We want to sell a pit-type gas nitriding furnace, electric and loaded from above, to machine shops that now send shafts, gears and dies out for hardening. Plan on 60 a year and aim for a build cost of about $35,000. One operator runs it. Loads are up to 600 mm across, 900 mm long and 350 kg, and they come in on the shop's hoist, which can be 40 mm off centre.

It works at 500 to 580 °C in split ammonia, with soaks of up to 50 hours. I'd like it hot within 2.5 hours, the load even to ±8 °C, and one full batch every three days, cooling included. Shut, it gets 2.1 x 1.9 m of floor. It may use the aisle in front while loading. No part of the furnace may ever stand higher than 2.5 m, because sprinkler pipes run beside the hoist. Keep it under 3.2 t empty so that customers can unload it. Opening it shouldn't take more than 150 N by hand.

The sites have 480 V three-phase, 60 Hz, 100 A per phase. Ammonia and nitrogen arrive at 2 bar on G1/4, and cooling water at 3 bar on G1/2 with a G1/2 drain. Spent gas goes to the site's burner on G1/2, and there's a G3/4 vent line to the outdoors. Their hot-air duct has a flange 114 x 154 mm inside, with M8 bolts on 145 x 185. The furnace mustn't open on ammonia, and nobody walking round it should be able to touch anything hot or live.

The designer's answer:

**What the brief asks of the structure**

I design for a work space of Ø700 x 1000 and 400 kg, which leaves room for fixtures. The hard cases are a gas-tight vessel that grows about 10 mm in length, a heavy hot lid that one person must move, and ammonia that must never meet air.

**Keeping the gas in and the heat outside it**

1. *A sealed retort, heated from outside.* A bare brick chamber is cheaper, but porous brick soaks up ammonia and can't be purged reliably. The elements would also sit in the gas. The retort is 316, Ø820 inside with an 8 mm wall.
2. *The retort hangs from its flange.* Between head and shoulder it grows about 1000 x 18e-6 x 560 = 10 mm. If it stood on the hearth, it would push its own seal up by that much. Hanging, it has 30 mm free below.
3. *A thin neck takes the temperature drop.* It is 3 mm thick with 167 mm free. It conducts about 20 W/mK x 0.0087 m² x 500 K / 0.167 m = 520 W into the flange. An 8 mm neck would conduct nearly three times that. A water channel lies between the neck and the hollow silicone seal.

**Heating within 100 A**

4. *Three phases in star, each two tiers of 12 x 1 FeCrAl ribbon in series.* Each phase has 29 m and 3.5 ohms hot: 480² / 3.5 = 66 kW, 79 A. The ribbons stand on fireclay shelves whose 8 mm lips keep them off the retort.
5. *Light brick backed by fibre.* The wall is 115 mm of light firebrick and 82 mm of fibre. Dense fireclay in the fibre's 0.43 m³ would add roughly 0.7 t and bring the furnace to 3.5 t, over the limit.

**Even temperature through the load**

6. *A fan in the lid and a guide cylinder round the basket.* A Ø350 wheel at 1720 rpm throws gas over a hood and down the 37 mm gap outside the guide. The gas comes back up through the grate and the basket. The shaft runs in a water jacket, with a graphite bush below its seals. The motor is a standard 2.2 kW flange type on a jaw coupling.
7. *Horns catch the basket.* The flat of its chamfered floor has a radius of 353 and the horns open to 404. The guide itself may stand 3 off, so a basket 48 mm off centre still slides in.

**Opening under 2.5 m**

8. *The lid lifts 150 mm, then swings 90° to the front.* Hinged upward from a column 900 beside the axis, its far edge would reach 1350 + 900 + 540 = 2790 mm. A hinge close to the mouth just fits, but the lid then stands beside the hoist's path, held up by its drive, with its hot side facing the operator. Lifting the lid off with the hoist ties the hoist up twice and leaves a hot lid on the floor. Raised 150, the hood clears the mouth's collar by 21 mm.
9. *Oil lifts, a hand swings.* An 80 mm cylinder at 25 bar gives 12.6 kN. The lid weighs about 430 kg, or 4.2 kN, and I allow 4.4 kN more for friction and a sticking seal. A swing drive would add cost and need guarding. An L-shaped slot in the column sleeve lets the lid swing only when it is raised.
10. *Two bronze bushes, 405 apart.* The lid's centre of mass lies about 750 from the column: 4.2 kN x 750 / 405 = 7.8 kN on each bush. At a friction of 0.1 that is 62 N m, or about 45 N at the handle, and it also keeps the lid parked.

**Keeping ammonia and air apart**

11. *The lid seals by weight, without clamps.* Over the seal's 0.81 m², 4.2 kN balances 52 mbar. A relief valve with its own port opens at 35 mbar. With the exhaust blocked and a full purge running, I allow 42.
12. *A proven purge.* The flow contact closes above 5 m³/h, so 40 minutes pass at least 3.3 m³, five times the retort's volume. Without power the ammonia valve shuts and the nitrogen valve opens. The control cabinet, which stands apart, locks out the pump that lifts the lid until a purge is proven and the retort's probe reads under 150 °C.
13. *No brass touches the gas,* because ammonia attacks it. No hand valve lies in the exhaust's way out.

**Cooling in time for the next batch**

14. *A blower sends air between lining and retort.* At an estimated 300 m³/h, warmed by 200 K, the air carries off about 20 kW. It leaves through a gravity damper into the site's duct.

**Making 60 a year**

- Casing and arm: S235, mostly laser-cut, rolled, folded or sawn, then welded. None of these needs its own tooling.
- Retort, hood and lid's hot side: 316, mostly rolled, spun or laser-cut, then TIG-welded. Spinning needs only a former, where pressing needs a pair of dies.
- Basket, stand and grate: 310, since they carry load hot.
- Retort flange, shafts, fan housing: turned. The lid's flange is laser-cut with stock on its face, which is turned after welding.
- Wall bricks and fibre staves: sawn to a few outlines.
- Shelf tiles: pressed. At 72 a furnace, 4,320 a year pay for a mould.

**Bought**

Motors, blower, cylinder, power pack, bearings, seals, valves, flowmeters, probes, switches, enclosures, hoses and fittings.

**Assembly**

1. Weld and paint the casing.
2. Lay fibre and hearth. Build courses, shelves, lead-outs and ribbons upward, then dry slowly.
3. Bolt on the top ring. Lower in the retort and screw on the mouth's collar. Lower in stand, guide and basket, and lay the seal.
4. Pin the cylinder, add thrust cup and bearing, and bolt on the column sleeve.
5. Weld and pack the lid, then fit fan, hood, motor and pipes.
6. Bolt on the guide post loosely, then lower the lid's shaft into the sleeve and its eye over the post. Fit guide pin, cup screws and switches, shim the column until the lid lies flat, and set the guide post.
7. Add power pack, blower, vent, gas, water and exhaust lines, terminal cover, station and cables.

**Check against the brief**

The changes called for below aren't yet in the model that follows. Its release waits for all of them.

- Load size: met, Ø700 x 1000.
- 350 kg: to be tested; designed for 400. Spread out on the hoist, that makes 1.24 x 3924 / π / 12² / 0.29 = 37 MPa between the holes of the basket's floor. One shaft standing in the middle makes more, and the grate must carry it hot. Both plates must be worked out for that before release, and made thicker if they fall short.
- Hoist 40 mm off: met, 48.
- 500 to 580 °C for 50 hours: to be tested.
- Hot in 2.5 hours: to be tested. Load and hot steelwork, about 800 kg, need some 70 kWh of the 164 available; the lining takes its share of the rest.
- ±8 °C: to be tested; I expect ±5.
- A batch in three days: to be tested.
- Floor: met shut, about 1.83 x 1.63 m with hoses, but without the control cabinet, whose place the buyer must still name. Swung open, the lid also reaches 0.34 m past the column's side, 2.17 m in all: **missed** by 0.07 m, as only the aisle in front is free. Its buffer must stop the swing at 85°, which makes 2.09 m.
- Height: met, 2.10 m shut and 2.25 m raised. In use the margin is thinnest at the basket: lifted 1100 to clear the mouth, its rim reaches 318 + 1012 + 1100 = 2430 mm. In repairs it is thinner still: for the retort to clear a fixed collar at the mouth, its flange would have to rise to 1350 + 1170 = 2520 mm. So the collar is screwed on and comes off first, with the swing buffer above it: 1350 + 1125 = 2475 mm then leaves 25 to carry the retort clear. Its three lifting eyes sit on the flange's rim, below the face. The lid mustn't be drawn up out of its column sleeve there: its motor would rise to 2100 + 663 = 2763 mm. Take out the cup screws, raise the lid 150, swing it open, hang it on the hoist and lower the ram. Then unbolt the sleeve from the mast and carry both off sideways, at 2250 mm.
- Mass: met, 2.8 t of the 3.2 allowed.
- Hand force: to be tested; about 45 N expected.
- Supply: met, 79 A for heat and 6.4 A for motors, together 85 of the 100 A.
- Site connections: **missed** at the vent, else met in the sizes given. Behind its G3/4 end the vent line must be DN25 or wider, but the site's is G3/4. The relief pressure must be worked out for that line; over 42 mbar, the purge needs a smaller orifice, a flow contact that closes lower to match, and more time.
- No opening on ammonia: to be tested together with the cabinet.
- Nothing hot or live in reach: **missed** at the lid. Exhaust, relief pipe and vent are guarded. Bare, the six heater terminals would put 480 V in reach, so they stand in a steel cover that opens only with a tool and is fitted before the furnace is first switched on. Toothed washers under its two bolts earth it, and 8 mm slots at both ends let the terminals' heat out. But the open lid's underside may still be near 150 °C. The cabinet must hold the lid shut until its underside is cool enough to touch, and the cooling time must be worked out anew. How hot the casing's skin gets isn't shown: that must be calculated for a long soak, and the lining improved where it is too hot to touch.
- Cost: not costed; the furnace must be priced against the $35,000 before release. The hand swing, the clampless lid, mild steel on the cold side and the absence of press dies for metal serve it.

**Weak spots that stay open**

- The neck's cold end is estimated at 400 MPa against about 410 where it would keep yielding. Check it on the first furnace. A crack would leak ammonia, so the stress must be worked out in detail before release, and the neck made thinner if it isn't clearly lower.
- A lid swung hard, at 0.3 rad/s, puts about 4 kN on its buffer and 170 MPa in the guide pin.
- The lid's two metal hoses bend to radii of 144 and 160. Only close-pitch hose may be fitted.
- Concrete under the furnace may reach about 69 °C, so the openings under the floor must stay clear. That is more than concrete should bear for long: the buyer must be asked about his floor, or the hearth given more fibre.

design.py (build123d, millimetres) builds the pieces and their assembly, and ends with product, the parts list, where each made piece names the folder of its shop programs. Its other words: bodies: what moves as one, the first standing still; joins: how the copies of a body hold; joints: a tree, each at 0 in the pose drawn; after: joints that move first; holds_by: the pair that keeps a setting, or hand, or load; loose: taken away before the rest moves; stops: copies that meet at the end of a range; followers: pushed along until they touch; order: each copy with the way it comes from, and how far; show: about six seconds of the product at work; comes_out: pulls right out; carries: the load of its use; yearly: how many are made in a year; spec: the ratings, loads, sizes and flows of such a product; drives: what moves each axis; tools: tool points with their payload; harnesses: wires and cables with their ends, holds and runs, cut to length; fills: oil, gas, sand, potting or vacuum in a vessel, not drawn. Part 1 of 8:

FILE: design.py
"""Pit gas nitriding furnace: 65 kW, work space 700 x 1000, with a lid that is lifted by oil and swung by hand."""

import itertools
import math
from collections import defaultdict

from build123d import *


# Casing
SHELL_R, SHELL_T, SHELL_H = 725, 8, 1320
SHELL_IN = SHELL_R - SHELL_T
FLOOR_T, BASE_H = 10, 40  # the floor lies on bearers, with air under it
BEARERS, BEARER_IN, BEARER_L, BEARER_T = 8, 120, 540, 3
BASE_VENT_H, BASE_VENT_SPAN, BASE_VENT_A = 32, 14, range(20, 141, 20)
TOP_T, TOP_IN = 12, 472
TOP_Z = SHELL_H - TOP_T
RIM_T, RIM_IN = 12, 670
TOP_BOLT_D, TOP_BOLT_R, TOP_BOLTS, TOP_BOLT_A = 10, 692, 12, 15
COLLAR_R, COLLAR_T, COLLAR_H = 555, 6, 45
COLLAR_FEET, COLLAR_FOOT_A, COLLAR_FOOT_W, COLLAR_BOLT_D, COLLAR_BOLT_R = 4, 45, 26, 8, 574  # the collar comes off before the retort is lifted out
SEAM_A, COLLAR_GAP_A, COLLAR_GAP = 180, 108, 22  # degrees
WELD_PLAY = 0.2  # of a tube in its hole, or a tab in its slot
LUG_OUT, LUG_H, LUG_T, LUG_EYE, LUG_A = 72, 130, 16, 32, (-90, 90)
LUG_TOE, LUG_CORNER = 12, 30
MAST_W, MAST_D, MAST_T, MAST_CAP_T = 70, 60, 5, 4
MAST_H = TOP_Z - MAST_CAP_T
MAST_X = -SHELL_R - MAST_D  # its outer face
PAD_D, PAD_H, PAD_Z, PAD_BOLTS, PAD_THREAD = 60, 70, (935, 1265), (-831, -805), 27
CHEEK_Z, CHEEK_H, CHEEK_W, CHEEK_RELIEF = 895, 410, 72, 27  # the cheeks end 2 short of the mast, so that the shims can shift them across it
REAR_CHEEK_H, SHIM_T = 120, 3
PAD_W = MAST_W - 2 * SHIM_T
CHEEK_BOLT_D, CHEEK_HOLE = 12, 14  # this play levels the lid along the arm, the shims level it across
CHEEK_BOLTS = [(x, z) for x in PAD_BOLTS for z in PAD_Z]
EARTH_BOLT_D, EARTH_Z, EARTH_BOSS_D, EARTH_BOSS_H = 10, 130, 25, 16
EARTH_WASHER_T, EARTH_LUG_T, LID_EARTH_AT, LID_EARTH_Z, RETORT_EARTH_Z = 2, 1.5, (-300, 230), 1250, 1350  # the last two on the hose post

# Lining
BRICK_IN, BRICK_OUT, THROAT_IN = 520, 635, 476
BRICKS, BRICK_JOINT = 12, 2  # of mortar, in the upright joints and in the beds
BRICK_A = 360 / BRICKS
BOARD_T, BOARDS, HEARTH_T = 45, 2, 25  # the retort hangs, so the hearth is fibre under a paving of split bricks
LINING_Z = BASE_H + FLOOR_T
HEARTH_Z = LINING_Z + BOARDS * BOARD_T
HEARTH_RINGS, HEARTH_INNER_BRICKS = (200, 420), 8
SHELF_IN, SHELF_T, LIP_W, LIP_H = 438, 25, 9, 8
TILE_NOTCH_R, TILE_NOTCH_SIDE, TILE_NOTCH_W = 515, 22, 75
SHELF_Z = (330, 455, 620, 785, 910, 1035)  # top faces, from the bottom tier up
TALL_BRICK, LOW_BRICK, THROAT_H = 136, 96, 80
COURSE_Z = (HEARTH_Z + HEARTH_T, *SHELF_Z)  # under the bed of each course
THROAT_Z = SHELF_Z[-1] + TALL_BRICK + 2 * BRICK_JOINT
STAVE_H, CLOSING_W = 1240, 320
THROAT_RING_IN, THROAT_RING_T, THROAT_RING_PLAY = 468, 50, 0.5  # the retort's neck grows 3 into the room inside it

# Heating: three phases in star, each two tiers in series, 3.5 ohms hot
RIBBON_W, RIBBON_T, WAVES, WAVE_A = 12, 1, 32, 3.6
WAVE_IN, WAVE_OUT = 456, 508  # where the straight legs end
RIBBONS = 3  # lengths to a tier, lapped and welded
LAP_A = math.degrees(RIBBON_T / (WAVE_IN + 10))
RIBBON_STEP = WAVES * WAVE_A + LAP_A
RIBBON_A = RIBBONS * RIBBON_STEP - LAP_A
JUMPER_T, JUMPER_W = 4, 12
LONG_JUMPER_R, SHORT_JUMPER_R, LONG_REACH, SHORT_REACH = 500, 468, 80, 45
TERMINAL_A = 204
ROD_D, ROD_IN, ROD_OUT, ROD_THREAD, ROD_LAP = 12, 470, 830, 65, 40
TUBE_D, TUBE_BORE, STOP_D, STOP_T = 20, 13, 19, 4
TERMINAL_FLOAT = 4  # room all round in stave and sleeve: the lead-outs rise with the hot brickwork
TUBE_HOLE = TUBE_D + 2 * TERMINAL_FLOAT
ARCH_W = TUBE_D + 2 * BRICK_JOINT  # a joint of mortar lies all round the tube
TERMINAL_Z = [z + ARCH_W / 2 for z in SHELF_Z]
NOZZLE_D, NOZZLE_BORE, NOZZLE_OUT = 48, 36, 748
BUSHING_D, BUSHING_H, BUSHING_NECK = 50, 22, 25
BUSHING_NECK_D = NOZZLE_BORE - 2 * TERMINAL_FLOAT
FLAG_R, FLAG_T, FLAG_W, FLAG_H, FLAG_DROP = 803, 4, 45, 60, 80
FLAG_SIDE, FLAG_NECK, FLAG_HOLE, FLAG_LUG = 30, 30, 13, (27, -55)
FLAG_TIERS, STAR_TIERS = (5, 4, 2), (3, 1, 0)
LINK_W, LINK_SIDE = 25, 35  # it passes 20 clear of the third flag
TERMINAL_COVER_W, TERMINAL_COVER_H, TERMINAL_COVER_Z, TERMINAL_COVER_OUT = 200, 960, 200, 890
TERMINAL_TAB_L, TERMINAL_TAB_W, TERMINAL_TAB_T, TERMINAL_TAB_OUT = 70, 64, 8, 742  # from sleeve to pillar; its outer face lies behind the bushings
TERMINAL_PILLAR_Z = (TERMINAL_Z[0] - TERMINAL_TAB_L, TERMINAL_Z[-1] + TERMINAL_TAB_L)
TERMINAL_SLOTS = (*range(20, 66, 15), *range(895, 941, 15))  # air slots, from the cover's lower edge
CONDUIT_HOLE, CONDUIT_AT = 44, (-85, -45)  # for the fitting of a 1 1/4 inch conduit

# Retort and what stands in it
RETORT_IN, RETORT_T = 410, 8
RETORT_R = RETORT_IN + RETORT_T
HEAD_Z, HEAD_H, CROWN_R, KNUCKLE_R = 195, 150, 1000, 60
FLANGE_R, FLANGE_T = 540, 30
SEAT_Z = SHELL_H + FLANGE_T
SET_BACK = 2  # walls end short of the machined faces
NECK_IN, NECK_T, NECK_Z, WALL_TOP = 460, 3, 1175, 1240  # the long thin neck, lagged on both sides, takes the drop in temperature, and the lid's plug
NECK_LAND, NECK_RELIEF = 8, 3  # it is held only at the top of the flange's bore
CAN_R, CAN_T, NECK_PACKING_T = 455, 1.5, 60  # a welded can keeps the neck's packing from the gas; it stands 5 clear of the neck
CAN_VENTS, CAN_VENT_D, CAN_VENT_R = 4, 8, 436  # it breathes through the shoulder, to the elements' side
NECK_R = NECK_IN + NECK_T
SHOULDER_Z = NECK_Z - RETORT_T
CHANNEL_IN, CHANNEL_OUT, CHANNEL_H = 475, 495, 24
COVER_T, COVER_LAP, COVER_SUNK = 4, 3, 4  # its welds lie above the flange's face
CHANNEL_Z = COVER_SUNK + COVER_T
SEAL_R, SEAL_D, SEAL_WALL, GROOVE_W, GROOVE_H = 507.5, 15, 2, 14.5, 12
FLANGE_SCREW_D, FLANGE_SCREW_R, FLANGE_SCREWS = 8, 528, 6
FLANGE_HOLE, FLANGE_SINK, FLANGE_SINK_H = 9, 15, 10
RETORT_EYES, RETORT_EYE_A, RETORT_EYE_D, RETORT_EYE_OUT, RETORT_EYE_T = 3, 30, 14, 46, 12  # the retort is lifted by them
WATER_A, WATER_SPREAD, WATER_H, WATER_DRILLING = 104, 4, 12, 50
WATER_PORTS = (WATER_A - WATER_SPREAD, WATER_A + WATER_SPREAD)
QUICK_NIPPLE_L, QUICK_PLUG_D, QUICK_PLUG_L, QUICK_D, QUICK_L = 24, 11, 16, 20, 26  # the flange's hoses come off by hand, outside the collar
EARTH_TAB_A, EARTH_TAB_Z, EARTH_TAB_R, EARTH_TAB_W, EARTH_TAB_T = 114, 1332, 575, 30, 8
STAND_R, STAND_T, GRATE_Z, GRATE_R, GRATE_T = 280, 10, 306, 378, 12
STAND_WAYS, STAND_WAY_A, STAND_WAY_H = 8, 25, 30
GRATE_EYE, GRATE_BAR, GRATE_EARS, GRATE_EAR_OUT = 100, 30, 4, 23
GRATE_WINDOWS = ((80, 258), (292, 342))  # radii inside and outside the stand
LOAD_Z = GRATE_Z + GRATE_T
GUIDE_IN, GUIDE_T, GUIDE_H, GUIDE_EYE, GUIDE_EYE_Z = 370, 3, 880, 15, 850  # it ends under the basket's rim, so that hooks and shackles have room behind the eyes
GUIDE_RIM_T, GUIDE_RIM_H, GUIDE_CONE = 20, 30, 18
HORNS, HORN_T, HORN_H, HORN_PROUD, HORN_TOE = 8, 10, 49, 3, 5  # they carry the rim's cone on to the retort's wall, and centre the guide's top
FIN_H, FIN_T, FIN_PLAY, FIN_TAB = 80, 6, 3, 30
FINS = [(380, azimuth) for azimuth in (60, 180, 300)]
WORK_R, WORK_H, BASKET_T, BASKET_FLOOR_T, BASKET_LEAD_IN = 350, 1000, 3, 12, 8
BASKET_HOLE, BASKET_PITCH, BASKET_ROWS = 44, 62, 5
BAND_T, BAND_H, HOOK_HOLE, HOOK_A = 8, 80, 32, (45, 135, 225, 315)

# Lid
LID_R, LID_T, LID_TOP, LID_TOP_T, LID_FLANGE_T = 525, 4, 1675, 6, 15
DRUM_Z = SEAT_Z + LID_FLANGE_T
LAYER_T, LAYERS, FIBRE_PLAY, BEAD_ROOM = 50, 4, 0.2, 8
PLUG_GAP, PLUG_T = 10, 2.5  # wall, floor and skirt are one thin fold, which gives as the dish grows
PLUG_R, PLUG_Z = NECK_IN - PLUG_GAP, WALL_TOP + PLUG_GAP
SKIRT_Z, DISH_Z = PLUG_Z + PLUG_T, 1379
LID_VENT_D, LID_VENTS = 8, ((-400, -50), (-400, 50))  # the packed drum breathes under the arm's deck
DISH_TOP = LID_TOP - LID_TOP_T - LAYERS * LAYER_T
WELL_R, WELL_T, SHAFT_HOLE = 79.5, 4.5, 40
SHIELDS, SHIELD_R, SHIELD_T, SHIELD_GAP, SHIELD_SEAT, SHIELD_ROOM = 3, 74, 1.5, 5, 8, 20
BELLOWS_IN, BELLOWS_L, BELLOWS_STROKE = 71.5, 100, 5
SEAT_RING_T = 18
PORT_R, PORT_A = 300, (60, 90, 142)  # probe, exhaust, inlet
RELIEF_AT, GAUGE_AT = (-110, PORT_R), (240, 240)  # the relief valve and the instruments have ports of their own, through which no spent gas runs
PORT_D, PORT_BORE, PORT_H, PORT_LAP, PORT_TOP = 32, 16, 30, 5, 1710
PORT_PIPE_D, PORT_PIPE_T, PORT_PIPE_Z = 21.3, 2.6, 1455
PORT_PIPE_L = PORT_TOP - PORT_H + PORT_LAP - PORT_PIPE_Z
RELIEF_PORT_D, RELIEF_PORT_BORE, RELIEF_PIPE_D, RELIEF_BORE, RELIEF_PIPE_L, RELIEF_HOSE_D, RELIEF_UNION_BORE = 40, 20, 26.9, 20.5, 580, 28, 18
RELIEF_VALVE_D, RELIEF_VALVE_L, RELIEF_VALVE_STUD, RELIEF_OUTLET_Z, RELIEF_OUTLET_L = 56, 80, 14, 60, 44
TEE_W, TEE_H, TEE_PORT_Z, GAUGE_A = 32, 50, 18, 40  # gauge and switch face the operator's station
DIP_Z, DIP_TOP = 1347, 1798  # the exhaust's pipe draws from under the hood, after the gas has passed the work
DIP_L = DIP_TOP - PORT_H + PORT_LAP - DIP_Z
EXHAUST_D, EXHAUST_BORE, EXHAUST_L, EXHAUST_RISER_L, EXHAUST_THREAD, EXHAUST_ENGAGED = 21.3, 13.9, 700, 400, 18, 10.5
EXHAUST_HOSE_D, HOSE_LAGGING, HOSE_UNION_NUT, HOSE_UNION_L, HOSE_UNION_BORE, HOSE_UNION_NOSE = 22, 9, 16, 32, 12, 2
EXHAUST_ELBOW_D, EXHAUST_ELBOW_H, EXHAUST_ELBOW_L, EXHAUST_ELBOW_STUD, RISER_ELBOW_A = 28, 22, 28, 13, 170
EXHAUST_Z = DIP_TOP + EXHAUST_ELBOW_H
PIPE_STAY_X, PIPE_STAY_T, PIPE_STAY_PLAY, PIPE_STAY_RISE = -370, 12, 1.7, 5  # the pipes slide and rise in it as the lid heats
PIPE_GUARD_X, PIPE_GUARD_L, PIPE_GUARD_HALF, PIPE_GUARD_T, PIPE_GUARD_LEG = 60, 820, 45, 1.5, 130  # from its closed end; half of its inside width
PIPE_GUARD_SCREW_Z, GUARD_THREAD = -110, 13
PIPE_GUARD_SCREWS = (-PIPE_STAY_T, PIPE_STAY_X - PIPE_GUARD_X)
AIR_SLOT_W, AIR_SLOT_L, AIR_SLOT_PITCH, AIR_SLOTS = 8, 135, 155, 5  # its slots
ROOF_SLOTS, AIR_SLOT_Z = (-15, 0, 15), range(-20, -81, -15)  # from the middle of each slope of its roof, and down its legs
HOOD_Z, HOOD_R, HOOD_T, HOOD_SKIRT = 1352, 381, 3, 116
HOOD_FLAT, HOOD_CROWN, HOOD_EYE, HOOD_RISE, HOOD_HOLE = 280, 190, 125, 22, 26
GUARD_R, GUARD_SLOT, GUARD_PITCH, GUARD_ROWS, GUARD_SPOKES = 145, 6, 10, 10, 6
STAY_R, STAY_D, STAYS, STAY_A = 330, 20, 4, 30
HOOD_BOLT_D, STAY_THREAD, HOOD_WASHER_D, HOOD_WASHER_BORE, HOOD_WASHER_T = 10, 22, 21, 10.7, 2.3

# Arm
COLUMN_X = -900
ARM_H, ARM_T, ARM_L, ARM_A, ARM_HEEL = 130, 10, 1310, 7.3, 25
REAR_ARM_L = 1275  # it ends at the tie
ARM_SLOT_X, ARM_SLOT_L, ARM_SLOT_W = 650, 110, 50
ARM_TOP = LID_TOP + ARM_H
DECK_T, DECK_END = 8, -200
TIE_X, TIE_EYE_Z, TIE_EYES = 320, 90, 280
HOIST_RING_D, HOIST_RING_DEEP, HOIST_RING_HOLE = 16, 30, 17.5  # the lid hangs plumb on three legs: two in the tie's eyes, one on a hoist ring in the shaft's top
WEB_T, WEB_Z, WEB_END = 12, 1385, -260
HANDLE_D, HANDLE_WALL, HANDLE_OUT, HANDLE_LAP, HANDLE_Z, HANDLE_CAP_T = 26.9, 3.2, 285, 35, 1706, 3
TAIL_X, TAIL_D, TAIL_Z, TAIL_W, TAIL_T = -1020, 25, 1455, 30, 12

# Column and lift
LIFT, SWING, SWING_WINDOW = 150, 90, 6  # over the last millimetres of its lift the lid is free to swing to the front, away from buttons and services
SHAFT_D, SHAFT_PLAY = 80, 0.1
SHAFT_COLLAR_D, SHAFT_COLLAR_T, SHAFT_COLLAR_Z = 124, 25, 1347
SLEEVE_D, SLEEVE_BORE, SLEEVE_Z, SLEEVE_TOP = 108, 84, 850, 1335
BUSH_D, BUSH_H, BUSH_SUNK = 90, 70, 10
BUSH_PRESS, BUSH_BORE = 0.09, 80.06  # s6; the bore closes to 80 as it is pressed in
BUSH_Z = (SLEEVE_Z + BUSH_SUNK, SLEEVE_TOP - BUSH_H)
GREASE_A, GREASE_W, GREASE_DEEP, GREASE_HOLE = 50, 6, 1, 4  # the azimuth is the sleeve's own
NIPPLE_D, NIPPLE_PITCH, NIPPLE_SEAT = 10, 1, 16
WIPER_T, WIPER_BORE = 10, 79
CHEEK_T, CHEEK_TOE = 10, COLUMN_X - MAST_X + math.sqrt(SLEEVE_D**2 - MAST_W**2) / 2
GUIDE_PIN_D, GUIDE_PIN_Z, GUIDE_PIN_SEAT, GUIDE_PIN_OUT, GUIDE_PIN_A = 30, 1000, 5, 180, 130
PIN_THREAD, PIN_THREAD_L, PIN_TAP_L, PIN_FLATS, PIN_FLATS_L, SLOT_W, SLOT_OVERRUN, SLOT_CORNER = 16, 24, 28, 24, 10, 31.5, 4, 10
SLOT_LOW, SLOT_HIGH = GUIDE_PIN_Z - SLEEVE_Z - 5, GUIDE_PIN_Z - SLEEVE_Z + LIFT - (SLOT_W - GUIDE_PIN_D) / 2
BUFFER_D, BUFFER_H, BUFFER_STUD, BUFFER_STUD_L, BUFFER_THREAD, BUFFER_BAR = 40, 30, 8, 10, 14, 40
BUFFER_STAND_A, BUFFER_STAND_H, HOME_BUFFER_Z = 90, 210, 1505
POST_D, POST_H, POST_TIP, POST_CONE, POST_R, POST_A = 40, 190, 4, 35, 600, 70  # the guide post
POST_FOOT_L, POST_FOOT_W, POST_FOOT_T, POST_BOLT_D, POST_BOLTS, POST_SETTING = 130, 60, 10, 10, 90, 10
POST_EYE_Z, POST_EYE_W, POST_EYE_T, POST_EYE_PLAY, POST_EYE_SLOT = 1385, 90, 12, 1, 12
RELIEF_W = 4  # behind a turned thread
SWITCH_Y, SWITCH_PRESS, SWITCH_TRAVEL, SWITCH_SETTING = 82, 4.5, 6, 10  # they trip at 2, and are set in slots
SWITCH_PLATE_W, SWITCH_PLATE_H, SWITCH_PLATE_T, SWITCH_PLATE_X, SWITCH_PLATE_Z, SWITCH_PLATE_RELIEF = 52, 350, 6, 17, 900, 9
SWITCH_W, SWITCH_DEEP, SWITCH_BELOW, SWITCH_ABOVE = 31, 30, 55, 12
SWITCH_SCREW_D, SWITCH_HOLES, SWITCH_AXIS, SWITCH_FREE, SWITCH_ROLLER = 4, 20, 12.5, 31, 11
CYL_BORE, CYL_ROD, CYL_TUBE, CYL_CLOSED, CYL_SPARE = 80, 45, 95, 390, 5
CYL_PIN, CYL_EYE, CYL_EYE_W, CYL_NECK, CYL_BASE, CYL_PISTON, CYL_GLAND = 35, 70, 40, 39, 36, 64, 70
CYL_STROKE = LIFT + 2 * CYL_SPARE
CYL_FRONT = CYL_NECK + CYL_BASE + CYL_PISTON + CYL_STROKE + CYL_GLAND
CYL_PORTS = ((1, 90, CYL_NECK + CYL_BASE + 4, 32), (-1, 57, CYL_FRONT - CYL_GLAND, 12))  # side, reach, height and depth of the base and rod ports
OIL_BAR, OIL_FLOW, CYL_AREA = 25, 10, math.pi * CYL_BORE**2 / 4  # the relief valve's setting; litres a minute
LIFT_FORCE, LIFT_SPEED = math.floor(OIL_BAR * CYL_AREA / 10), math.floor(OIL_FLOW * 1e6 / 60 / CYL_AREA)
FOOT_Z, FORK_GAP, EAR_T = 245, 41, 12
EAR_NOSE, EAR_ABOVE, EAR_BELOW, EAR_CORNER = 38, 36, 42, 25
EAR_KNEE, EAR_ROOT_ABOVE, EAR_ROOT_BELOW = 50, 80, 62
FORK_W = FORK_GAP + 2 * EAR_T
ROD_END_Z, ROD_END_D, ROD_END_L = FOOT_Z + CYL_CLOSED + CYL_SPARE, 27, 36  # the rod's shoulder; M27x2, ISO 4395
CUP_D, CUP_H, PILOT_D, PILOT_L = 78, 62, 30, 20
CUP_SCREW_D, CUP_SCREW_L, CUP_SCREW_R, CUP_SCREW_DROP, CUP_SCREW_SEAT, PILOT_GROOVE_D, PILOT_GROOVE_W = 8, 25, 11, 8, 14, 20, 9  # two screws run in the pilot's groove, so that the ram can draw the lid down
CUP_RIM, CUP_THREAD_L, CUP_FLATS, CUP_FLATS_L = 16, 40, 70, 30
THRUST_BORE, THRUST_D, THRUST_H, THRUST_BALL = 40, 68, 19, 11.1  # 51208
THRUST_SEAT, THRUST_SEAT_L = 40.02, 17
THRUST_Z = ROD_END_Z + CUP_H
SHAFT_Z = THRUST_Z + THRUST_H
KEEPER_L, KEEPER_W, KEEPER_T, KEEPER_BOLT_D, KEEPER_BOLTS = 60, 20, 5, 8, 36  # axle holder DIN 15058
KEEPER_X, KEEPER_SLOT = 23.5, 5.3
PACK_X, PACK_Y, PACK_Z, PACK_W, PACK_H, PACK_BACK = -862, 200, 560, 120, 60, 87
PACK_TANK_D, PACK_TANK_H, PACK_MOTOR_D, PACK_MOTOR_H = 150, 190, 140, 215
PACK_PORTS = (COLUMN_X - PACK_X, 30)
PACK_BOLT_D, PACK_BOLTS, PACK_BRACKET_T, PACK_BRACKET_H = 10, 82, 10, 120
PACK_NECK_D, PACK_NECK_H, PACK_WALL, PACK_MOTOR_BOLTS = 108, 24, 2, 85  # tank neck; IEC 71 B14 flange
ELBOW_H, ELBOW_L = 20, 30
BURST_VALVE_L, BURST_VALVE_SUNK = 11, 21
PIPE_D, PIPE_WALL, PIPE_DROP, PIPE_SLANT, PIPE_BEND, PIPE_BEND_R, PIPE_A = 18, 2, 130, 260, 20, 54, -46
HANGER_W, HANGER_T, HANGER_TOP, HANGER_Z, HANGER_OUT, HANGER_TIP = 25, 6, 875, 655, 106, 28
PARK_Z, PARK_SIDE, PARK_A, PARK_PAD, HANGER_ROOT_W = 792, -7, 45, (119, 49), 50
SOCKET_SCREW_D, SOCKET_HOLES, SOCKET_FLANGE_T, SOCKET_H = 4, (103, 32), 4, 26  # heavy-duty housing 16B
SOCKET_L, SOCKET_W, SOCKET_WALL, SOCKET_EAR, SOCKET_CUT_OUT, PLUG_GLAND_L = 93, 43, 5, 10, (35, 82), 24
CABLE_D, COIL_X, COIL_W, COIL_H, COIL_TURNS, STRAND_R = 18, -1008, 330, 400, 8, 27.5
COIL_BANDS = (0.08, 0.3)  # in turns from the top
COIL_R = STRAND_R + CABLE_D / 2  # of its bundle of strands
BRIDGE_L, BRIDGE_FOOT, BRIDGE_H, BRIDGE_T, BRIDGE_SLOT = 24, 19, 15, 6, (11, 5)
RAILS, RAIL_SLOTS, RAIL_PITCH = ((1275, 114), (660, 117), (370, 111), (370, 60)), 6, 6  # height and azimuth of each; degrees from slot to slot
RISERS, RISER_SLOTS, RISER_PITCH = ((480, 159), (610, 76), (580, 138), (740, 32)), 7, 60
RAIL_TIES = {"water": (1, 123), "lid probe 1": (2, 102), "lid probe 2": (1, 111),
             "flow 1": (2, 114), "flow 2": (2, 120), "flow 3": (2, 126),
             "station 3": (3, 120), "station 4": (3, 96), "station 5": (4, 75), "station 6": (4, 51)}  # rail, azimuth
RISER_TIES = {"control 1": (1, 300), "control 2": (1, 420), "control 3": (1, 540), "lower probe": (2, 670), "wall probes": (2, 790),
              "station 1": (3, 700), "station 2": (3, 580), "station 7": (4, 560), "station 8": (4, 860)}  # riser, height
BRACKET_Z, BRACKET_W, BRACKET_H = 700, 160, 580
BRACKET_BRIDGES = {"blower 1": (725, -30, 0), "blower 2": (825, -30, 0), "fan 6": (1245, 50, 75)}  # height, from the middle, lean
ARM_BRIDGES = {"fan 1": (450, 1700, 1), "fan 2": (310, 1700, 1), "fan 3": (170, 1700, 1), "hoses 3": (170, 1750, 1), "hoses 4": (400, 1770, 1),
               "probe head": (780, 1785, 1), "jacket": (1020, 1735, -1), "pressure 1": (900, 1750, 1)}  # from the column, height, outside (1) or inside (-1)
HOSE_POST_A, HOSE_POST_D, HOSE_POST_T, HOSE_POST_Z, HOSE_POST_H = 138, 60.3, 4, 1150, 570  # the lid's lines cross to it in level loops
HOSE_POST_R = SHELL_R + HOSE_POST_D / 2
POST_BRIDGES = {"hoses 1": (1400, 48, 0), "hoses 2": (1650, 285, 50), "fan 4": (1560, 270, 50), "fan 5": (1340, 228, 0), "pressure 2": (1190, 75, 0)}  # height, the way it faces, lean
LEAD_D, PROBE_LEAD_D, OIL_HOSE_D, HOSE_D, BUNDLE_D = 8, 5.5, 17, 15, 34.5

# Fan drive: IEC 100 B5 motor
MOTOR_Z, MOTOR_L, MOTOR_D, COWL_H = 1788, 312, 196, 94
MOTOR_FLANGE, MOTOR_FLANGE_T, MOTOR_BOLTS, MOTOR_SPIGOT, MOTOR_SPIGOT_H = 250, 13, 215, 180, 4
MOTOR_BOLT_D, MOTOR_SHAFT, MOTOR_SHAFT_L = 12, 28, 60
MOTOR_BOX, MOTOR_BOX_OUT, MOTOR_BOX_Z, MOTOR_GLAND_AT = 105, 150, 120, (-120, -30)
MOTOR_CORE, MOTOR_SHIELD_H, MOTOR_FINS, MOTOR_FIN_A, MOTOR_FIN_T, MOTOR_RIB_D = 166, 30, 8, 8.5, 4, 30
MOTOR_EYE_Z, MOTOR_EYE_A = 196, 205
COWL_T, COWL_LAP, COWL_CORNER = 2, 16, 30
RATING_PLATE_A, RATING_PLATE_SPAN, RATING_PLATE_Z, RATING_PLATE_H = 254, 50, 3, 60
COWL_R, COWL_Z = MOTOR_D / 2 + 1, MOTOR_L - COWL_H
KEY_W, KEY_H, KEY_L, KEY_SUNK, KEY_HUB = 8, 7, 25, 4, 3.3  # DIN 6885
COUPLING_D, COUPLING_HUB, COUPLING_GAP, COUPLING_EYE = 65, 35, 20, 30
COUPLING_Z = MOTOR_Z - MOTOR_SHAFT_L - COUPLING_GAP - COUPLING_HUB
HOUSING_R, HOUSING_Z, HOUSING_FLANGE_T, HOUSING_ROOM = 70, DISH_TOP + SHIELD_ROOM + BELLOWS_STROKE, 24, 52
HOUSING_SEAT = LID_TOP + SEAT_RING_T
STOOL_Z = HOUSING_SEAT + HOUSING_FLANGE_T
JACKET_T, JACKET_TOP, WATER_ROOM = 4, 1630, (46, 1502, 1622)  # the room's radius, floor and roof
BAFFLE_H, BAFFLE_T = 100, 4
DRILLING_D, DRILLING_R, DRILLING_A, DRILLING_PLUG_D, DRILLING_PLUG_L, DRILLING_PITCH = 9, 60, (157.5, 337.5), 10, 8, 1
FAN_SHAFT_D, FAN_SHOULDER_D = 35, 42
LOWER_BEARING, UPPER_BEARING = (62, 14, 43.6), (72, 17, 46.8)  # 6007 and 6207: outside, width, inner ring
LOWER_BEARING_Z, UPPER_BEARING_Z, BEARING_FLOAT = 1557, 1638, 4  # the lower one floats as the shaft grows
CAP_Z, CAP_T = UPPER_BEARING_Z + UPPER_BEARING[1], 8
CAP_SCREW_D, CAP_SCREW_R, CAP_HOLE, CAP_THREAD = 6, 44, 6.6, 15
LIP_SEAL_D, LIP_SEAL_W, LIP_SEAL_Z = 52, 7, 1536
LIP_SEAL_PRESS = 0.1  # the seal's steel case is this much over its bore
NOSE_BUSH_D, NOSE_BUSH_BORE, NOSE_BUSH_H, NOSE_BUSH_Z, NOSE_BUSH_PRESS = 47, 35.35, 38, 1497, 0.08  # shrunk in, which closes its bore to 35.3
O_RING_BORE, O_RING_CORD, O_RING_Z, O_GROOVE_D, O_GROOVE_W = 134, 3.5, 1684, 134.4, 4.8
HOUSING_SCREW_D, HOUSING_HOLE, HOUSING_SINK, HOUSING_SINK_H = 10, 11, 18, 11
STOOL_HOLE, STOOL_VENT = 14.5, 10
STOOL_VENT_Z = MOTOR_Z - MOTOR_SHAFT_L + COUPLING_HUB / 2 - STOOL_Z
FAN_R, FAN_Z, FAN_H, FAN_DISC_T, BLADE_IN, BLADE_T, BLADES = 175, 1384, 62, 5, 100, 4, 6
HUB_D, HUB_Z, HUB_H = 60, 1410, 45
BEARING_SEAT, SEAL_TRACK, HUB_SEAT, UNDERCUT_D = 35.01, 34.98, 27.98, 34.2  # k5, h8 and g6
TRACK_CHROME = 0.05  # the seals' track is ground under size, hard chromed to 65 HRC and polished
WHEEL_THREAD, LOCK_THREAD = (20, 2.5), (35, 1.5)
FAN_SHAFT = {  # diameter, from, to
    "wheel thread": (WHEEL_THREAD[0], HUB_Z - 28, HUB_Z + 2),
    "wheel": (HUB_SEAT, HUB_Z + 2, HUB_Z + HUB_H),
    "seals": (SEAL_TRACK, HUB_Z + HUB_H, LOWER_BEARING_Z - 5),
    "undercut": (UNDERCUT_D, LOWER_BEARING_Z - 5, LOWER_BEARING_Z - 2),
    "lower bearing": (BEARING_SEAT, LOWER_BEARING_Z - 2, LOWER_BEARING_Z + LOWER_BEARING[1]),
    "shoulder": (FAN_SHOULDER_D, LOWER_BEARING_Z + LOWER_BEARING[1], UPPER_BEARING_Z),
    "upper bearing": (BEARING_SEAT, UPPER_BEARING_Z, CAP_Z - 2),
    "lock thread": (LOCK_THREAD[0], CAP_Z - 2, COUPLING_Z),
    "coupling": (HUB_SEAT, COUPLING_Z, COUPLING_Z + COUPLING_HUB),
}

# Services behind the shell
AIR_D, AIR_WALL, AIR_OUT = 101.6, 2.6, 765
AIR_BORE = AIR_D - 2 * AIR_WALL
AIR_FLANGE, AIR_FLANGE_T, AIR_BOLT_D, AIR_HOLES = 140, 8, 6, 115
LINER_D, LINER_T, LINER_IN, LINER_HOLE = 95, 1.5, 600, 97  # it is free to grow in the brick
INLET_A, INLET_Z, VENT_A, VENT_Z = 144, 235, 54, 1105
GRILLE_T, GRILLE_BAR, GRILLE_PITCH = 4, 4, 32
VENT_LEG, DAMPER, DAMPER_T, DAMPER_H, DAMPER_SKIRT = 85, (120, 160), 3, 130, 12  # the vent turns up into a damper, from which the site's duct rises
DUCT_FLANGE_W, DUCT_BOLT_D = 25, 8
VENT_GUARD_W, VENT_GUARD_H, VENT_GUARD_Z, VENT_GUARD_OUT, GUARD_SCREWS, GUARD_SCREW_Z, SPACER_D = 250, 270, 1030, 940, 90, 1250, 14
VENT_GUARD_GAP = 45  # to the shell, for cooling air
DAMPER_R = AIR_OUT + GRILLE_T + VENT_LEG
FLAP_D, FLAP_T, FLAP_ARM, FLAP_OPEN, FLAP_STOP_ARM, FLAP_STOP_L = 113, 1.5, 60, 75, 85, 126
AXLE_D, AXLE_L, AXLE_PLAY = 8, 130, 0.5
AXLE_Z = GRILLE_T + FLAP_T + AXLE_D / 2
PROBE_Z, PROBE_HOLE, PROBE_BOSS_D, PROBE_BOSS_OUT, PROBE_ENTRY = (535, 700), 12, 36, 745, (58, 0, 78)
PROBE_PANEL_A, PROBE_PANEL_Z, PROBE_PANEL_W, PROBE_PANEL_H, PROBE_PANEL_OUT = 78, 880, 160, 260, 770
PROBE_SOCKET_Z, PROBE_PITCH, PANEL_HOLE = 40, 45, 22.5
BLOWER_R, BLOWER_B, BLOWER_Z, BLOWER_THROAT, BLOWER_WHEEL = 128, 90, 160, 136, 160
BLOWER_MOTOR_D, BLOWER_MOTOR_L, BLOWER_FLANGE_T, BLOWER_FOOT_T, BLOWER_BOLT_D = 138, 215, 5, 6, 8
BLOWER_FEET = [(x, y) for x in (-62, 62) for y in (103, 221)]
BLOWER_X = AIR_OUT + BLOWER_THROAT
BLOWER_SHELF_L, BLOWER_SHELF_W, BLOWER_SHELF_T, BLOWER_SHELF_AT = 325, 180, 12, (-240, 70)
PANEL_A, PANEL_Z, PANEL_W, PANEL_H, PANEL_T, PANEL_OUT = 124, 720, 220, 420, 3, 748
SPACER_L = VENT_GUARD_OUT - PANEL_T - DAMPER_R - DAMPER[0] / 2
MANIFOLD_Z, MANIFOLD_L, MANIFOLD_W, MANIFOLD_H, METER_PITCH, METER_H = 1070, 170, 50, 50, 90, 200
MANIFOLD_SCREW_D, MANIFOLD_SCREWS, MANIFOLD_SCREW_Z, MANIFOLD_HOLE = 6, 134, 10, 6.6
METER_W, METER_PLAY, SADDLE_L, SADDLE_T, SADDLE_THREAD, STRAP_W, STRAP_T = 32, 0.3, 146, 12, 12, 16, 6
SADDLE_Z, METER_FRONT = MANIFOLD_Z - METER_H + STRAP_W / 2, (MANIFOLD_W + METER_W) / 2
GALLERY_Z, GALLERY_D, GALLERY_L, BRANCH_D = MANIFOLD_H / 2, 11, 136, 8
OUTLET_Z, OUTLET_SIDE, OUTLET_PORTS, OUTLET_GALLERY_D = 1400, -53, (-40, 40), 18  # the exhaust manifold; riser and drain, back-pressure valve
OUTLET_GALLERY_L = MANIFOLD_L / 2 - OUTLET_PORTS[0]
OUTLET_BRACKET_Z, OUTLET_BRACKET_T, STAY_T = -35, 8, 6
OUTLET_GUARD_W, OUTLET_GUARD_H, OUTLET_GUARD_D, OUTLET_GUARD_Z, HOSE_ROOM = 280, 575, 92, -90, 16
PILLAR_L, PILLARS = 85, [(y, z) for y in (-70, 70) for z in (-20, 295)]
VENT_BLOCK_SIDE, VENT_BLOCK_W, VENT_BLOCK_H, VENT_BLOCK_PORT_Z, VENT_BLOCK_SEAT = -150, 40, 85, 42, 70  # the fixed end of the relief hose
ADAPTOR_STUD, ADAPTOR_HEX = 14, 8
DRAIN_L, POT_D, POT_T, POT_L, POT_NECK, POT_PORT_Z, POT_PORT_L = 700, 60.3, 2, 250, 24, -55, 48  # condensate falls down a cold leg, to below the junction box
DRAIN_STAY_W, DRY_BREAK_D, DRY_BREAK_L, DRY_BREAK_BORE = 60, 24, 36, 7
CHECK_VALVE_D, CHECK_VALVE_L, PRESSURE_SWITCH_D, PRESSURE_SWITCH_L, CONTACT_DROP, CONTACT_OUT = 40, 110, 58, 56, 70, 34
VALVE_L, VALVE_BALL_Z, VALVE_BALL, VALVE_BORE = 37.5, 13.5, 14, 10
FLOW_SWITCH_L, GAUGE_D, GAUGE_Z = 65, 62, 40.5
BOX_A, BOX_Z, BOX_W, BOX_H, BOX_D, BOX_T, BOX_BACK = 150, 1080, 200, 260, 100, 2, 765
BOX_BOLT_D, BOX_SCREWS, COVER_SCREW_D, COVER_SCREWS, COVER_THREAD = 6, (110, 200), 5, (180, 240), 10
GASKET_W, GASKET_T, GASKET_GAP = 8, 3, 2
BOX_MOUTH, BOX_SOCKET_Y = (160, 220, 5), 37
STRIP_Z, STRIP_H, STRIP_WAYS, STRIP_PITCH, STRIP_ENTRY = 20, 48, 28, 5.2, 25
BOX_STUD, COVER_STUD = (-66, 72), (-55, 90)
STATION_A, STATION_Z, STATION_W, STATION_H, STATION_D, STATION_T = 32, 1150, 100, 260, 60, 3  # beside the swing handle, across the furnace from the heater terminals
STATION_BRACKET_W, STATION_BRACKET_H, STATION_BOLTS, STATION_SCREW_D, STATION_SCREWS = 110, 280, 200, 4, (86, 246)
BUTTON_Z = (90, 40, -10, -60)  # stop, raise, lower, key

G14, G38, G12, G34 = 13.157, 16.662, 20.955, 26.441  # ISO 228 pipe threads
CONE_SEAT, CONE_A = {G12: 17.5, G34: 22.9}, 60  # the mouth of the cone in a male end, ISO 8434-6
G14_DEEP, G12_DEEP, G34_DEEP, G14_SEAT, SEAT_SUNK, WATER_BORE = 13, 16, 17, 21, 1, 7
TAIL_BORE, TAIL_HEX, TAIL_NECK, BARBS, BARB_L, ELBOW_TAIL_W, ELBOW_TAIL_Z = 7.5, 6, 11, 4, 5, 17, 12
HOSE_BORE, FERRULE_T, FERRULE_L, CRIMPS = 10, 1, 25, (8, 13, 18)
THREADS = {4: (0.7, 3.3), 5: (0.8, 4.2), 6: (1, 5), 8: (1.25, 6.8), 10: (1.5, 8.5), 12: (1.75, 10.2), 16: (2, 14), G14: (1.337, 11.8), G12: (1.814, 19.1), G34: (1.814, 24.6)}  # pitch, core hole
HEX = {4: (7, 2.8, 3.2), 5: (8, 3.5, 4.7), 6: (10, 4, 5.2), 8: (13, 5.3, 6.8), 10: (16, 6.4, 8.4), 12: (18, 7.5, 10.8), 20: (30, 12.5, 18)}  # across flats, bolt head, nut
WASHER_D, WASHER_T = {4: 9, 8: 16, 10: 20, 12: 24, 20: 37}, {4: 0.8, 8: 1.6, 10: 2, 12: 2.5, 20: 3}  # ISO 7089
CLOSE, MEDIUM, COARSE = {4: 4.3, 8: 8.4, 10: 10.5, 12: 13, 20: 21}, {4: 4.5, 5: 5.5, 6: 6.6, 8: 9, 10: 11}, {6: 7, 8: 10, 10: 12}  # ISO 273 clearance holes
CLINCH_HOLE = 8.7  # for a self-clinching nut M6
UP, DOWN = (Align.CENTER, Align.CENTER, Align.MIN), (Align.CENTER, Align.CENTER, Align.MAX)
CORNER = (Align.MIN, Align.MIN)
CUT = Mode.SUBTRACT


def sin(degrees):
    return math.sin(math.radians(degrees))


def cos(degrees):
    return math.cos(math.radians(degrees))


def polar(r, azimuth, *z):
    return (r * cos(azimuth), r * sin(azimuth), *z)


def at(z, azimuth=0, r=0, side=0):
    """A place round the furnace's axis, with x pointing outward."""
    return Rot(0, 0, azimuth) * Pos(r, side, z)


def outward(z, azimuth, r, side=0):
    """The same, with z pointing outward and x down."""
    return at(z, azimuth, r, side) * Rot(0, 90, 0)


def facing(x, y, z, side):
    """A place with z pointing along +y (side 1) or -y (side -1)."""
    return Location((x, y, z), (-90 * side, 0, 0))


def on_column(z):
    return Pos(COLUMN_X, 0, z)


def half_section(*points):
    """The (r, z) outline of a round piece."""
    with BuildSketch(Plane.XZ) as outline:
        Polygon(*points, align=None)
    return outline.sketch


def sector(inner, outer, angle, joint=0):
    """A part of a ring about +x, less half a joint at each side."""
    apex = joint / 2 / sin(angle / 2)
    far = polar(2 * outer, angle / 2)
    with BuildSketch() as outline:
        Circle(outer)
        Circle(inner, mode=CUT)
        Polygon((apex, 0), (apex + far[0], -far[1]), (apex + far[0], far[1]), align=None, mode=Mode.INTERSECT)
    return outline.sketch


def ring(outer, inner, height):
    with BuildPart() as piece:
        with BuildSketch():
            Circle(outer)
            if inner:
                Circle(inner, mode=CUT)
        extrude(amount=height)
    return piece.part


def hexagon(flats, height):
    with BuildPart() as piece:
        Cylinder(flats * 0.578, height, align=UP)
        chamfer(piece.edges().filter_by(GeomType.CIRCLE), flats * 0.06)
        with BuildSketch():
            RegularPolygon(flats / 2, 6, major_radius=False)
        extrude(amount=height, mode=Mode.INTERSECT)
    return piece.part


def core_depth(d, depth):
    return depth + math.ceil(3 * THREADS[d][0])


def tapped_hole(d, depth):
    """A blind thread along -z; its core hole runs on for three pitches."""
    with BuildPart() as hole:
        Cylinder(d / 2, depth, align=DOWN)
        Cylinder(THREADS[d][1] / 2, core_depth(d, depth), align=DOWN)
    return hole.part


def water_port(length):
    """A spot-faced G1/4 port in a round rim, and its drilling along -z."""
    with BuildPart() as port:
        Cylinder(G14_SEAT / 2, SEAT_SUNK, align=DOWN)
        with Locations((0, 0, -SEAT_SUNK)):
            add(tapped_hole(G14, G14_DEEP))
        Cylinder(WATER_BORE / 2, length, align=DOWN)
    return port.part


def relief_d(d, pitch):
    return d - 1.5 * pitch


def relief(d, pitch):
    """The groove in which a turned thread ends."""
    return ring(d / 2 + 1, relief_d(d, pitch) / 2, RELIEF_W)


def cone_seat(thread):
    """The cone in a male end that lies on z = 0; the pipe runs along -z."""
    mouth = CONE_SEAT[thread] / 2
    with BuildPart() as seat:
        Cone(0, mouth, mouth * cos(CONE_A / 2) / sin(CONE_A / 2), align=DOWN)
    return seat.part


def folded(points, thickness):
    """The section of a bent sheet along its middle line; the inside radius is one thickness and a half."""
    with BuildSketch() as outline:
        with BuildLine():
            FilletPolyline(*points, radius=2 * thickness)
        trace(line_width=thickness)
    return outline.sketch


# ---------------------------------------------------------------- casing

def make_shell():
    with BuildPart() as shell:
        add(ring(SHELL_R, SHELL_IN, TOP_Z), rotation=(0, 0, SEAM_A))  # the seam lies under the mast
        with Locations(*[outward(z, TERMINAL_A, SHELL_R) for z in TERMINAL_Z]):
            Cylinder((NOZZLE_D + WELD_PLAY) / 2, 40, mode=CUT)
        with Locations(outward(INLET_Z, INLET_A, SHELL_R), outward(VENT_Z, VENT_A, SHELL_R)):
            Cylinder((AIR_D + WELD_PLAY) / 2, 40, mode=CUT)
        with Locations(*[outward(z, VENT_A, SHELL_R) for z in PROBE_Z]):
            Cylinder((PROBE_BOSS_D + WELD_PLAY) / 2, 40, mode=CUT)
        with BuildSketch():  # these openings air the floor
            for azimuth in BASE_VENT_A:
                add(sector(BRICK_OUT, SHELL_R + SHELL_T, BASE_VENT_SPAN), rotation=azimuth)
        extrude(amount=BASE_VENT_H, mode=CUT)
    return shell.part


def make_floor_plate():
    return ring(SHELL_IN, 0, FLOOR_T)


def box_tube(width, depth, wall, length):
    with BuildPart() as piece:
        with BuildSketch():
            RectangleRounded(width, depth, 1.5 * wall)
            RectangleRounded(width - 2 * wall, depth - 2 * wall, wall / 2, mode=CUT)
        extrude(amount=length)
    return piece.part


def make_floor_bearer():
    return box_tube(BASE_H, BASE_H, BEARER_T, BEARER_L)


def make_rim_ring():
    with BuildPart() as rim:
        add(ring(SHELL_IN, RIM_IN, RIM_T))
        with PolarLocations(TOP_BOLT_R, TOP_BOLTS, TOP_BOLT_A):
            Hole(TOP_BOLT_D / 2)
    return rim.part


def make_top_ring():
    with BuildPart() as top:
        add(ring(SHELL_R, TOP_IN, TOP_T))
        with PolarLocations(TOP_BOLT_R, TOP_BOLTS, TOP_BOLT_A):
            Hole(COARSE[TOP_BOLT_D] / 2)
        with PolarLocations(FLANGE_SCREW_R, FLANGE_SCREWS):
            Hole(FLANGE_SCREW_D / 2)  # tapped for the retort
        with PolarLocations(COLLAR_BOLT_R, COLLAR_FEET, COLLAR_FOOT_A):
            Hole(COLLAR_BOLT_D / 2)  # for the mouth's collar
        with Locations(at(0, POST_A, POST_R)), GridLocations(1, POST_BOLTS, 1, 2):
            Hole(POST_BOLT_D / 2)  # and for the guide post
    return top.part


def make_mouth_collar():
    with BuildPart() as collar:
        with BuildSketch():
            Circle(COLLAR_R)
            Circle(COLLAR_R - COLLAR_T, mode=CUT)
            add(sector(FLANGE_R, SHELL_R, COLLAR_GAP), rotation=COLLAR_GAP_A, mode=CUT)  # it lifts off past the retort's water nipples and earth tab
        extrude(amount=COLLAR_H)
        with PolarLocations(COLLAR_R, RETORT_EYES, RETORT_EYE_A):  # and over its lifting eyes
            Box(4 * COLLAR_T, RETORT_EYE_T + 8, FLANGE_T + SET_BACK, align=UP, mode=CUT)
    return collar.part


def make_collar_foot():
    with BuildPart() as foot:
        with BuildSketch():
            with Locations((COLLAR_BOLT_R / 2, 0)):
                SlotCenterToCenter(COLLAR_BOLT_R, COLLAR_FOOT_W)
            Circle(COLLAR_R, mode=CUT)
            with Locations((COLLAR_BOLT_R, 0)):
                Circle(MEDIUM[COLLAR_BOLT_D] / 2, mode=CUT)
        extrude(amount=COLLAR_T)
    return foot.part


def make_lifting_lug():
    with BuildPart() as lug:
        with BuildSketch(Plane.XZ) as outline:
            Polygon((0, 0), (0, -LUG_H), (LUG_TOE, -LUG_H), (LUG_OUT, -LUG_H / 2), (LUG_OUT, 0), align=None)
            fillet(outline.vertices().group_by(Axis.X)[-1], LUG_CORNER)
            with Locations((LUG_OUT / 2, -LUG_OUT / 2)):
                Circle(LUG_EYE / 2, mode=CUT)
        extrude(amount=LUG_T / 2, both=True)
    return lug.part


def make_mast():
    return box_tube(MAST_D, MAST_W, MAST_T, MAST_H)


def make_earth_boss():  # tapped for an earth lug; its face stays bare
    return ring(EARTH_BOSS_D / 2, EARTH_BOLT_D / 2, EARTH_BOSS_H)


def make_mast_cap():  # it leaves half the wall for its weld
    with BuildPart() as cap:
        with BuildSketch():
            RectangleRounded(MAST_D - MAST_T, MAST_W - MAST_T, MAST_T)
        extrude(amount=MAST_CAP_T)
    return cap.part


def make_column_pad():
    with BuildPart() as pad:
        Box(PAD_D, PAD_W, PAD_H, align=(Align.MAX, Align.CENTER, Align.CENTER))
        with Locations(*[facing(x - MAST_X, side * PAD_W / 2, 0, side) for x in PAD_BOLTS for side in (-1, 1)]):
            add(tapped_hole(CHEEK_BOLT_D, PAD_THREAD), mode=CUT)
    return pad.part


def make_column_shim():  # chosen at fitting, 0.5 to 5.5 thick; the two on a pad add up to 6
    pitch = PAD_BOLTS[1] - PAD_BOLTS[0]
    with BuildPart() as shim:
        with BuildSketch(Plane.XZ):
            RectangleRounded(pitch + CHEEK_HOLE + 2 * SHIM_T, PAD_H, 2)
            with GridLocations(pitch, 1, 2, 1):
                Circle(CHEEK_HOLE / 2, mode=CUT)
        extrude(amount=SHIM_T / 2, both=True)
    return shim.part


def make_foot_ear():
    reach = MAST_X - COLUMN_X
    with BuildPart() as ear:
        with BuildSketch(Plane.XZ) as outline:
            Polygon((-EAR_NOSE, EAR_ABOVE), (-EAR_NOSE, -EAR_BELOW), (reach, -EAR_ROOT_BELOW), (reach, EAR_ROOT_ABOVE), (EAR_KNEE, EAR_ABOVE), align=None)
            fillet(outline.vertices().group_by(Axis.X)[0], EAR_CORNER)
            Circle(CYL_PIN / 2, mode=CUT)
            with Locations((KEEPER_X, 0)), GridLocations(1, KEEPER_BOLTS, 1, 2):
                Circle(KEEPER_BOLT_D / 2, mode=CUT)  # tapped for the keeper
        extrude(amount=EAR_T / 2, both=True)
    return ear.part

def make_pack_bracket():
    with BuildPart() as bracket:
        with BuildSketch(Plane.YZ):
            root = MAST_W / 2 - PACK_Y
            Polygon((root, PACK_H / 2 - PACK_BRACKET_H), (PACK_W / 2, -PACK_H / 2), (PACK_W / 2, PACK_H / 2), (root, PACK_H / 2), align=None)
            with GridLocations(PACK_BOLTS, 1, 2, 1):
                Circle(MEDIUM[PACK_BOLT_D] / 2, mode=CUT)
        extrude(amount=PACK_BRACKET_T)
    return bracket.part


def make_terminal_sleeve():
    return ring(NOZZLE_D / 2, NOZZLE_BORE / 2, NOZZLE_OUT - SHELL_IN)


def make_probe_boss():  # G1/2
    with BuildPart() as boss:
        add(ring(PROBE_BOSS_D / 2, G12 / 2, PROBE_BOSS_OUT - SHELL_IN))
        chamfer(boss.edges().group_by(Axis.Z)[-1].sort_by(SortBy.RADIUS)[-1], 1)
    return boss.part


def make_air_stub():
    return ring(AIR_D / 2, AIR_BORE / 2, AIR_OUT - AIR_FLANGE_T - SHELL_IN)


def make_air_liner():  # from the stub into the brick: the blast would wear the fibre away
    return ring(LINER_D / 2, LINER_D / 2 - LINER_T, AIR_OUT - AIR_FLANGE_T - LINER_IN)


def make_air_flange():
    with BuildPart() as flange:
        with BuildSketch():
            RectangleRounded(AIR_FLANGE, AIR_FLANGE, 10)
            Circle(AIR_BORE / 2, mode=CUT)
            with GridLocations(AIR_HOLES, AIR_HOLES, 2, 2):
                Circle(AIR_BOLT_D / 2, mode=CUT)
        extrude(amount=AIR_FLANGE_T)
    return flange.part


def make_vent_grille():  # its bars keep hands from the elements
    with BuildPart() as grille:
        with BuildSketch(Plane.YZ):
            RectangleRounded(AIR_FLANGE, AIR_FLANGE, 10)
            Circle(AIR_BORE / 2, mode=CUT)
            with PolarLocations(GRILLE_PITCH / 2, 4):
                Rectangle(GRILLE_BAR, AIR_D)
            with GridLocations(AIR_HOLES, AIR_HOLES, 2, 2):
                Circle(COARSE[AIR_BOLT_D] / 2, mode=CUT)
        extrude(amount=GRILLE_T)
    return grille.part


def make_vent_leg():  # two make a mitred bend
    with BuildPart() as leg:
        add(ring(AIR_D / 2, AIR_BORE / 2, VENT_LEG + AIR_D))
        split(bisect_by=Plane((0, 0, VENT_LEG), z_dir=(-1, 0, 1)), keep=Keep.BOTTOM)
    return leg.part


def make_damper_seat():
    with BuildPart() as seat:
        with BuildSketch():
            RectangleRounded(*[side - 2 * DAMPER_T - WELD_PLAY for side in DAMPER], DAMPER_T / 2)
            Circle(AIR_BORE / 2, mode=CUT)
        extrude(amount=GRILLE_T)
    return seat.part


def make_damper_housing():
    with BuildPart() as housing:
        add(box_tube(*DAMPER, DAMPER_T, DAMPER_H))
        with Locations(outward(DAMPER_SKIRT + AXLE_Z, 0, 0, -FLAP_ARM)):
            Hole((AXLE_D + AXLE_PLAY) / 2)
        with Locations(outward(DAMPER_SKIRT + AXLE_Z + FLAP_STOP_ARM * sin(FLAP_OPEN), 0, 0, FLAP_STOP_ARM * cos(FLAP_OPEN) - FLAP_ARM)):
            Hole((AXLE_D + WELD_PLAY) / 2)
    return housing.part


def make_duct_flange():
    with BuildPart() as flange:
        with BuildSketch():
            RectangleRounded(*[side + 2 * DUCT_FLANGE_W for side in DAMPER], 10)
            RectangleRounded(*[side - 2 * DAMPER_T for side in DAMPER], DAMPER_T / 2, mode=CUT)
            with GridLocations(*[side + DUCT_FLANGE_W for side in DAMPER], 2, 2):
                Circle(COARSE[DUCT_BOLT_D] / 2, mode=CUT)
        extrude(amount=GRILLE_T)
    return flange.part


def make_guard_spacer():  # tapped through
    return ring(SPACER_D / 2, AIR_BOLT_D / 2, SPACER_L)


def make_flap_axle():
    return ring(AXLE_D / 2, 0, AXLE_L)


def make_flap_stop():  # the flap meets it 20 degrees short of its balance, and so always falls shut
    return ring(AXLE_D / 2, 0, FLAP_STOP_L)


def make_vent_flap():  # its weight shuts it against the draught, the blower's air lifts it
    with BuildPart() as flap:
        with BuildSketch():
            Circle(FLAP_D / 2)
            Rectangle(FLAP_D, FLAP_ARM, align=(Align.CENTER, Align.MAX))
        extrude(amount=FLAP_T)
    return flap.part
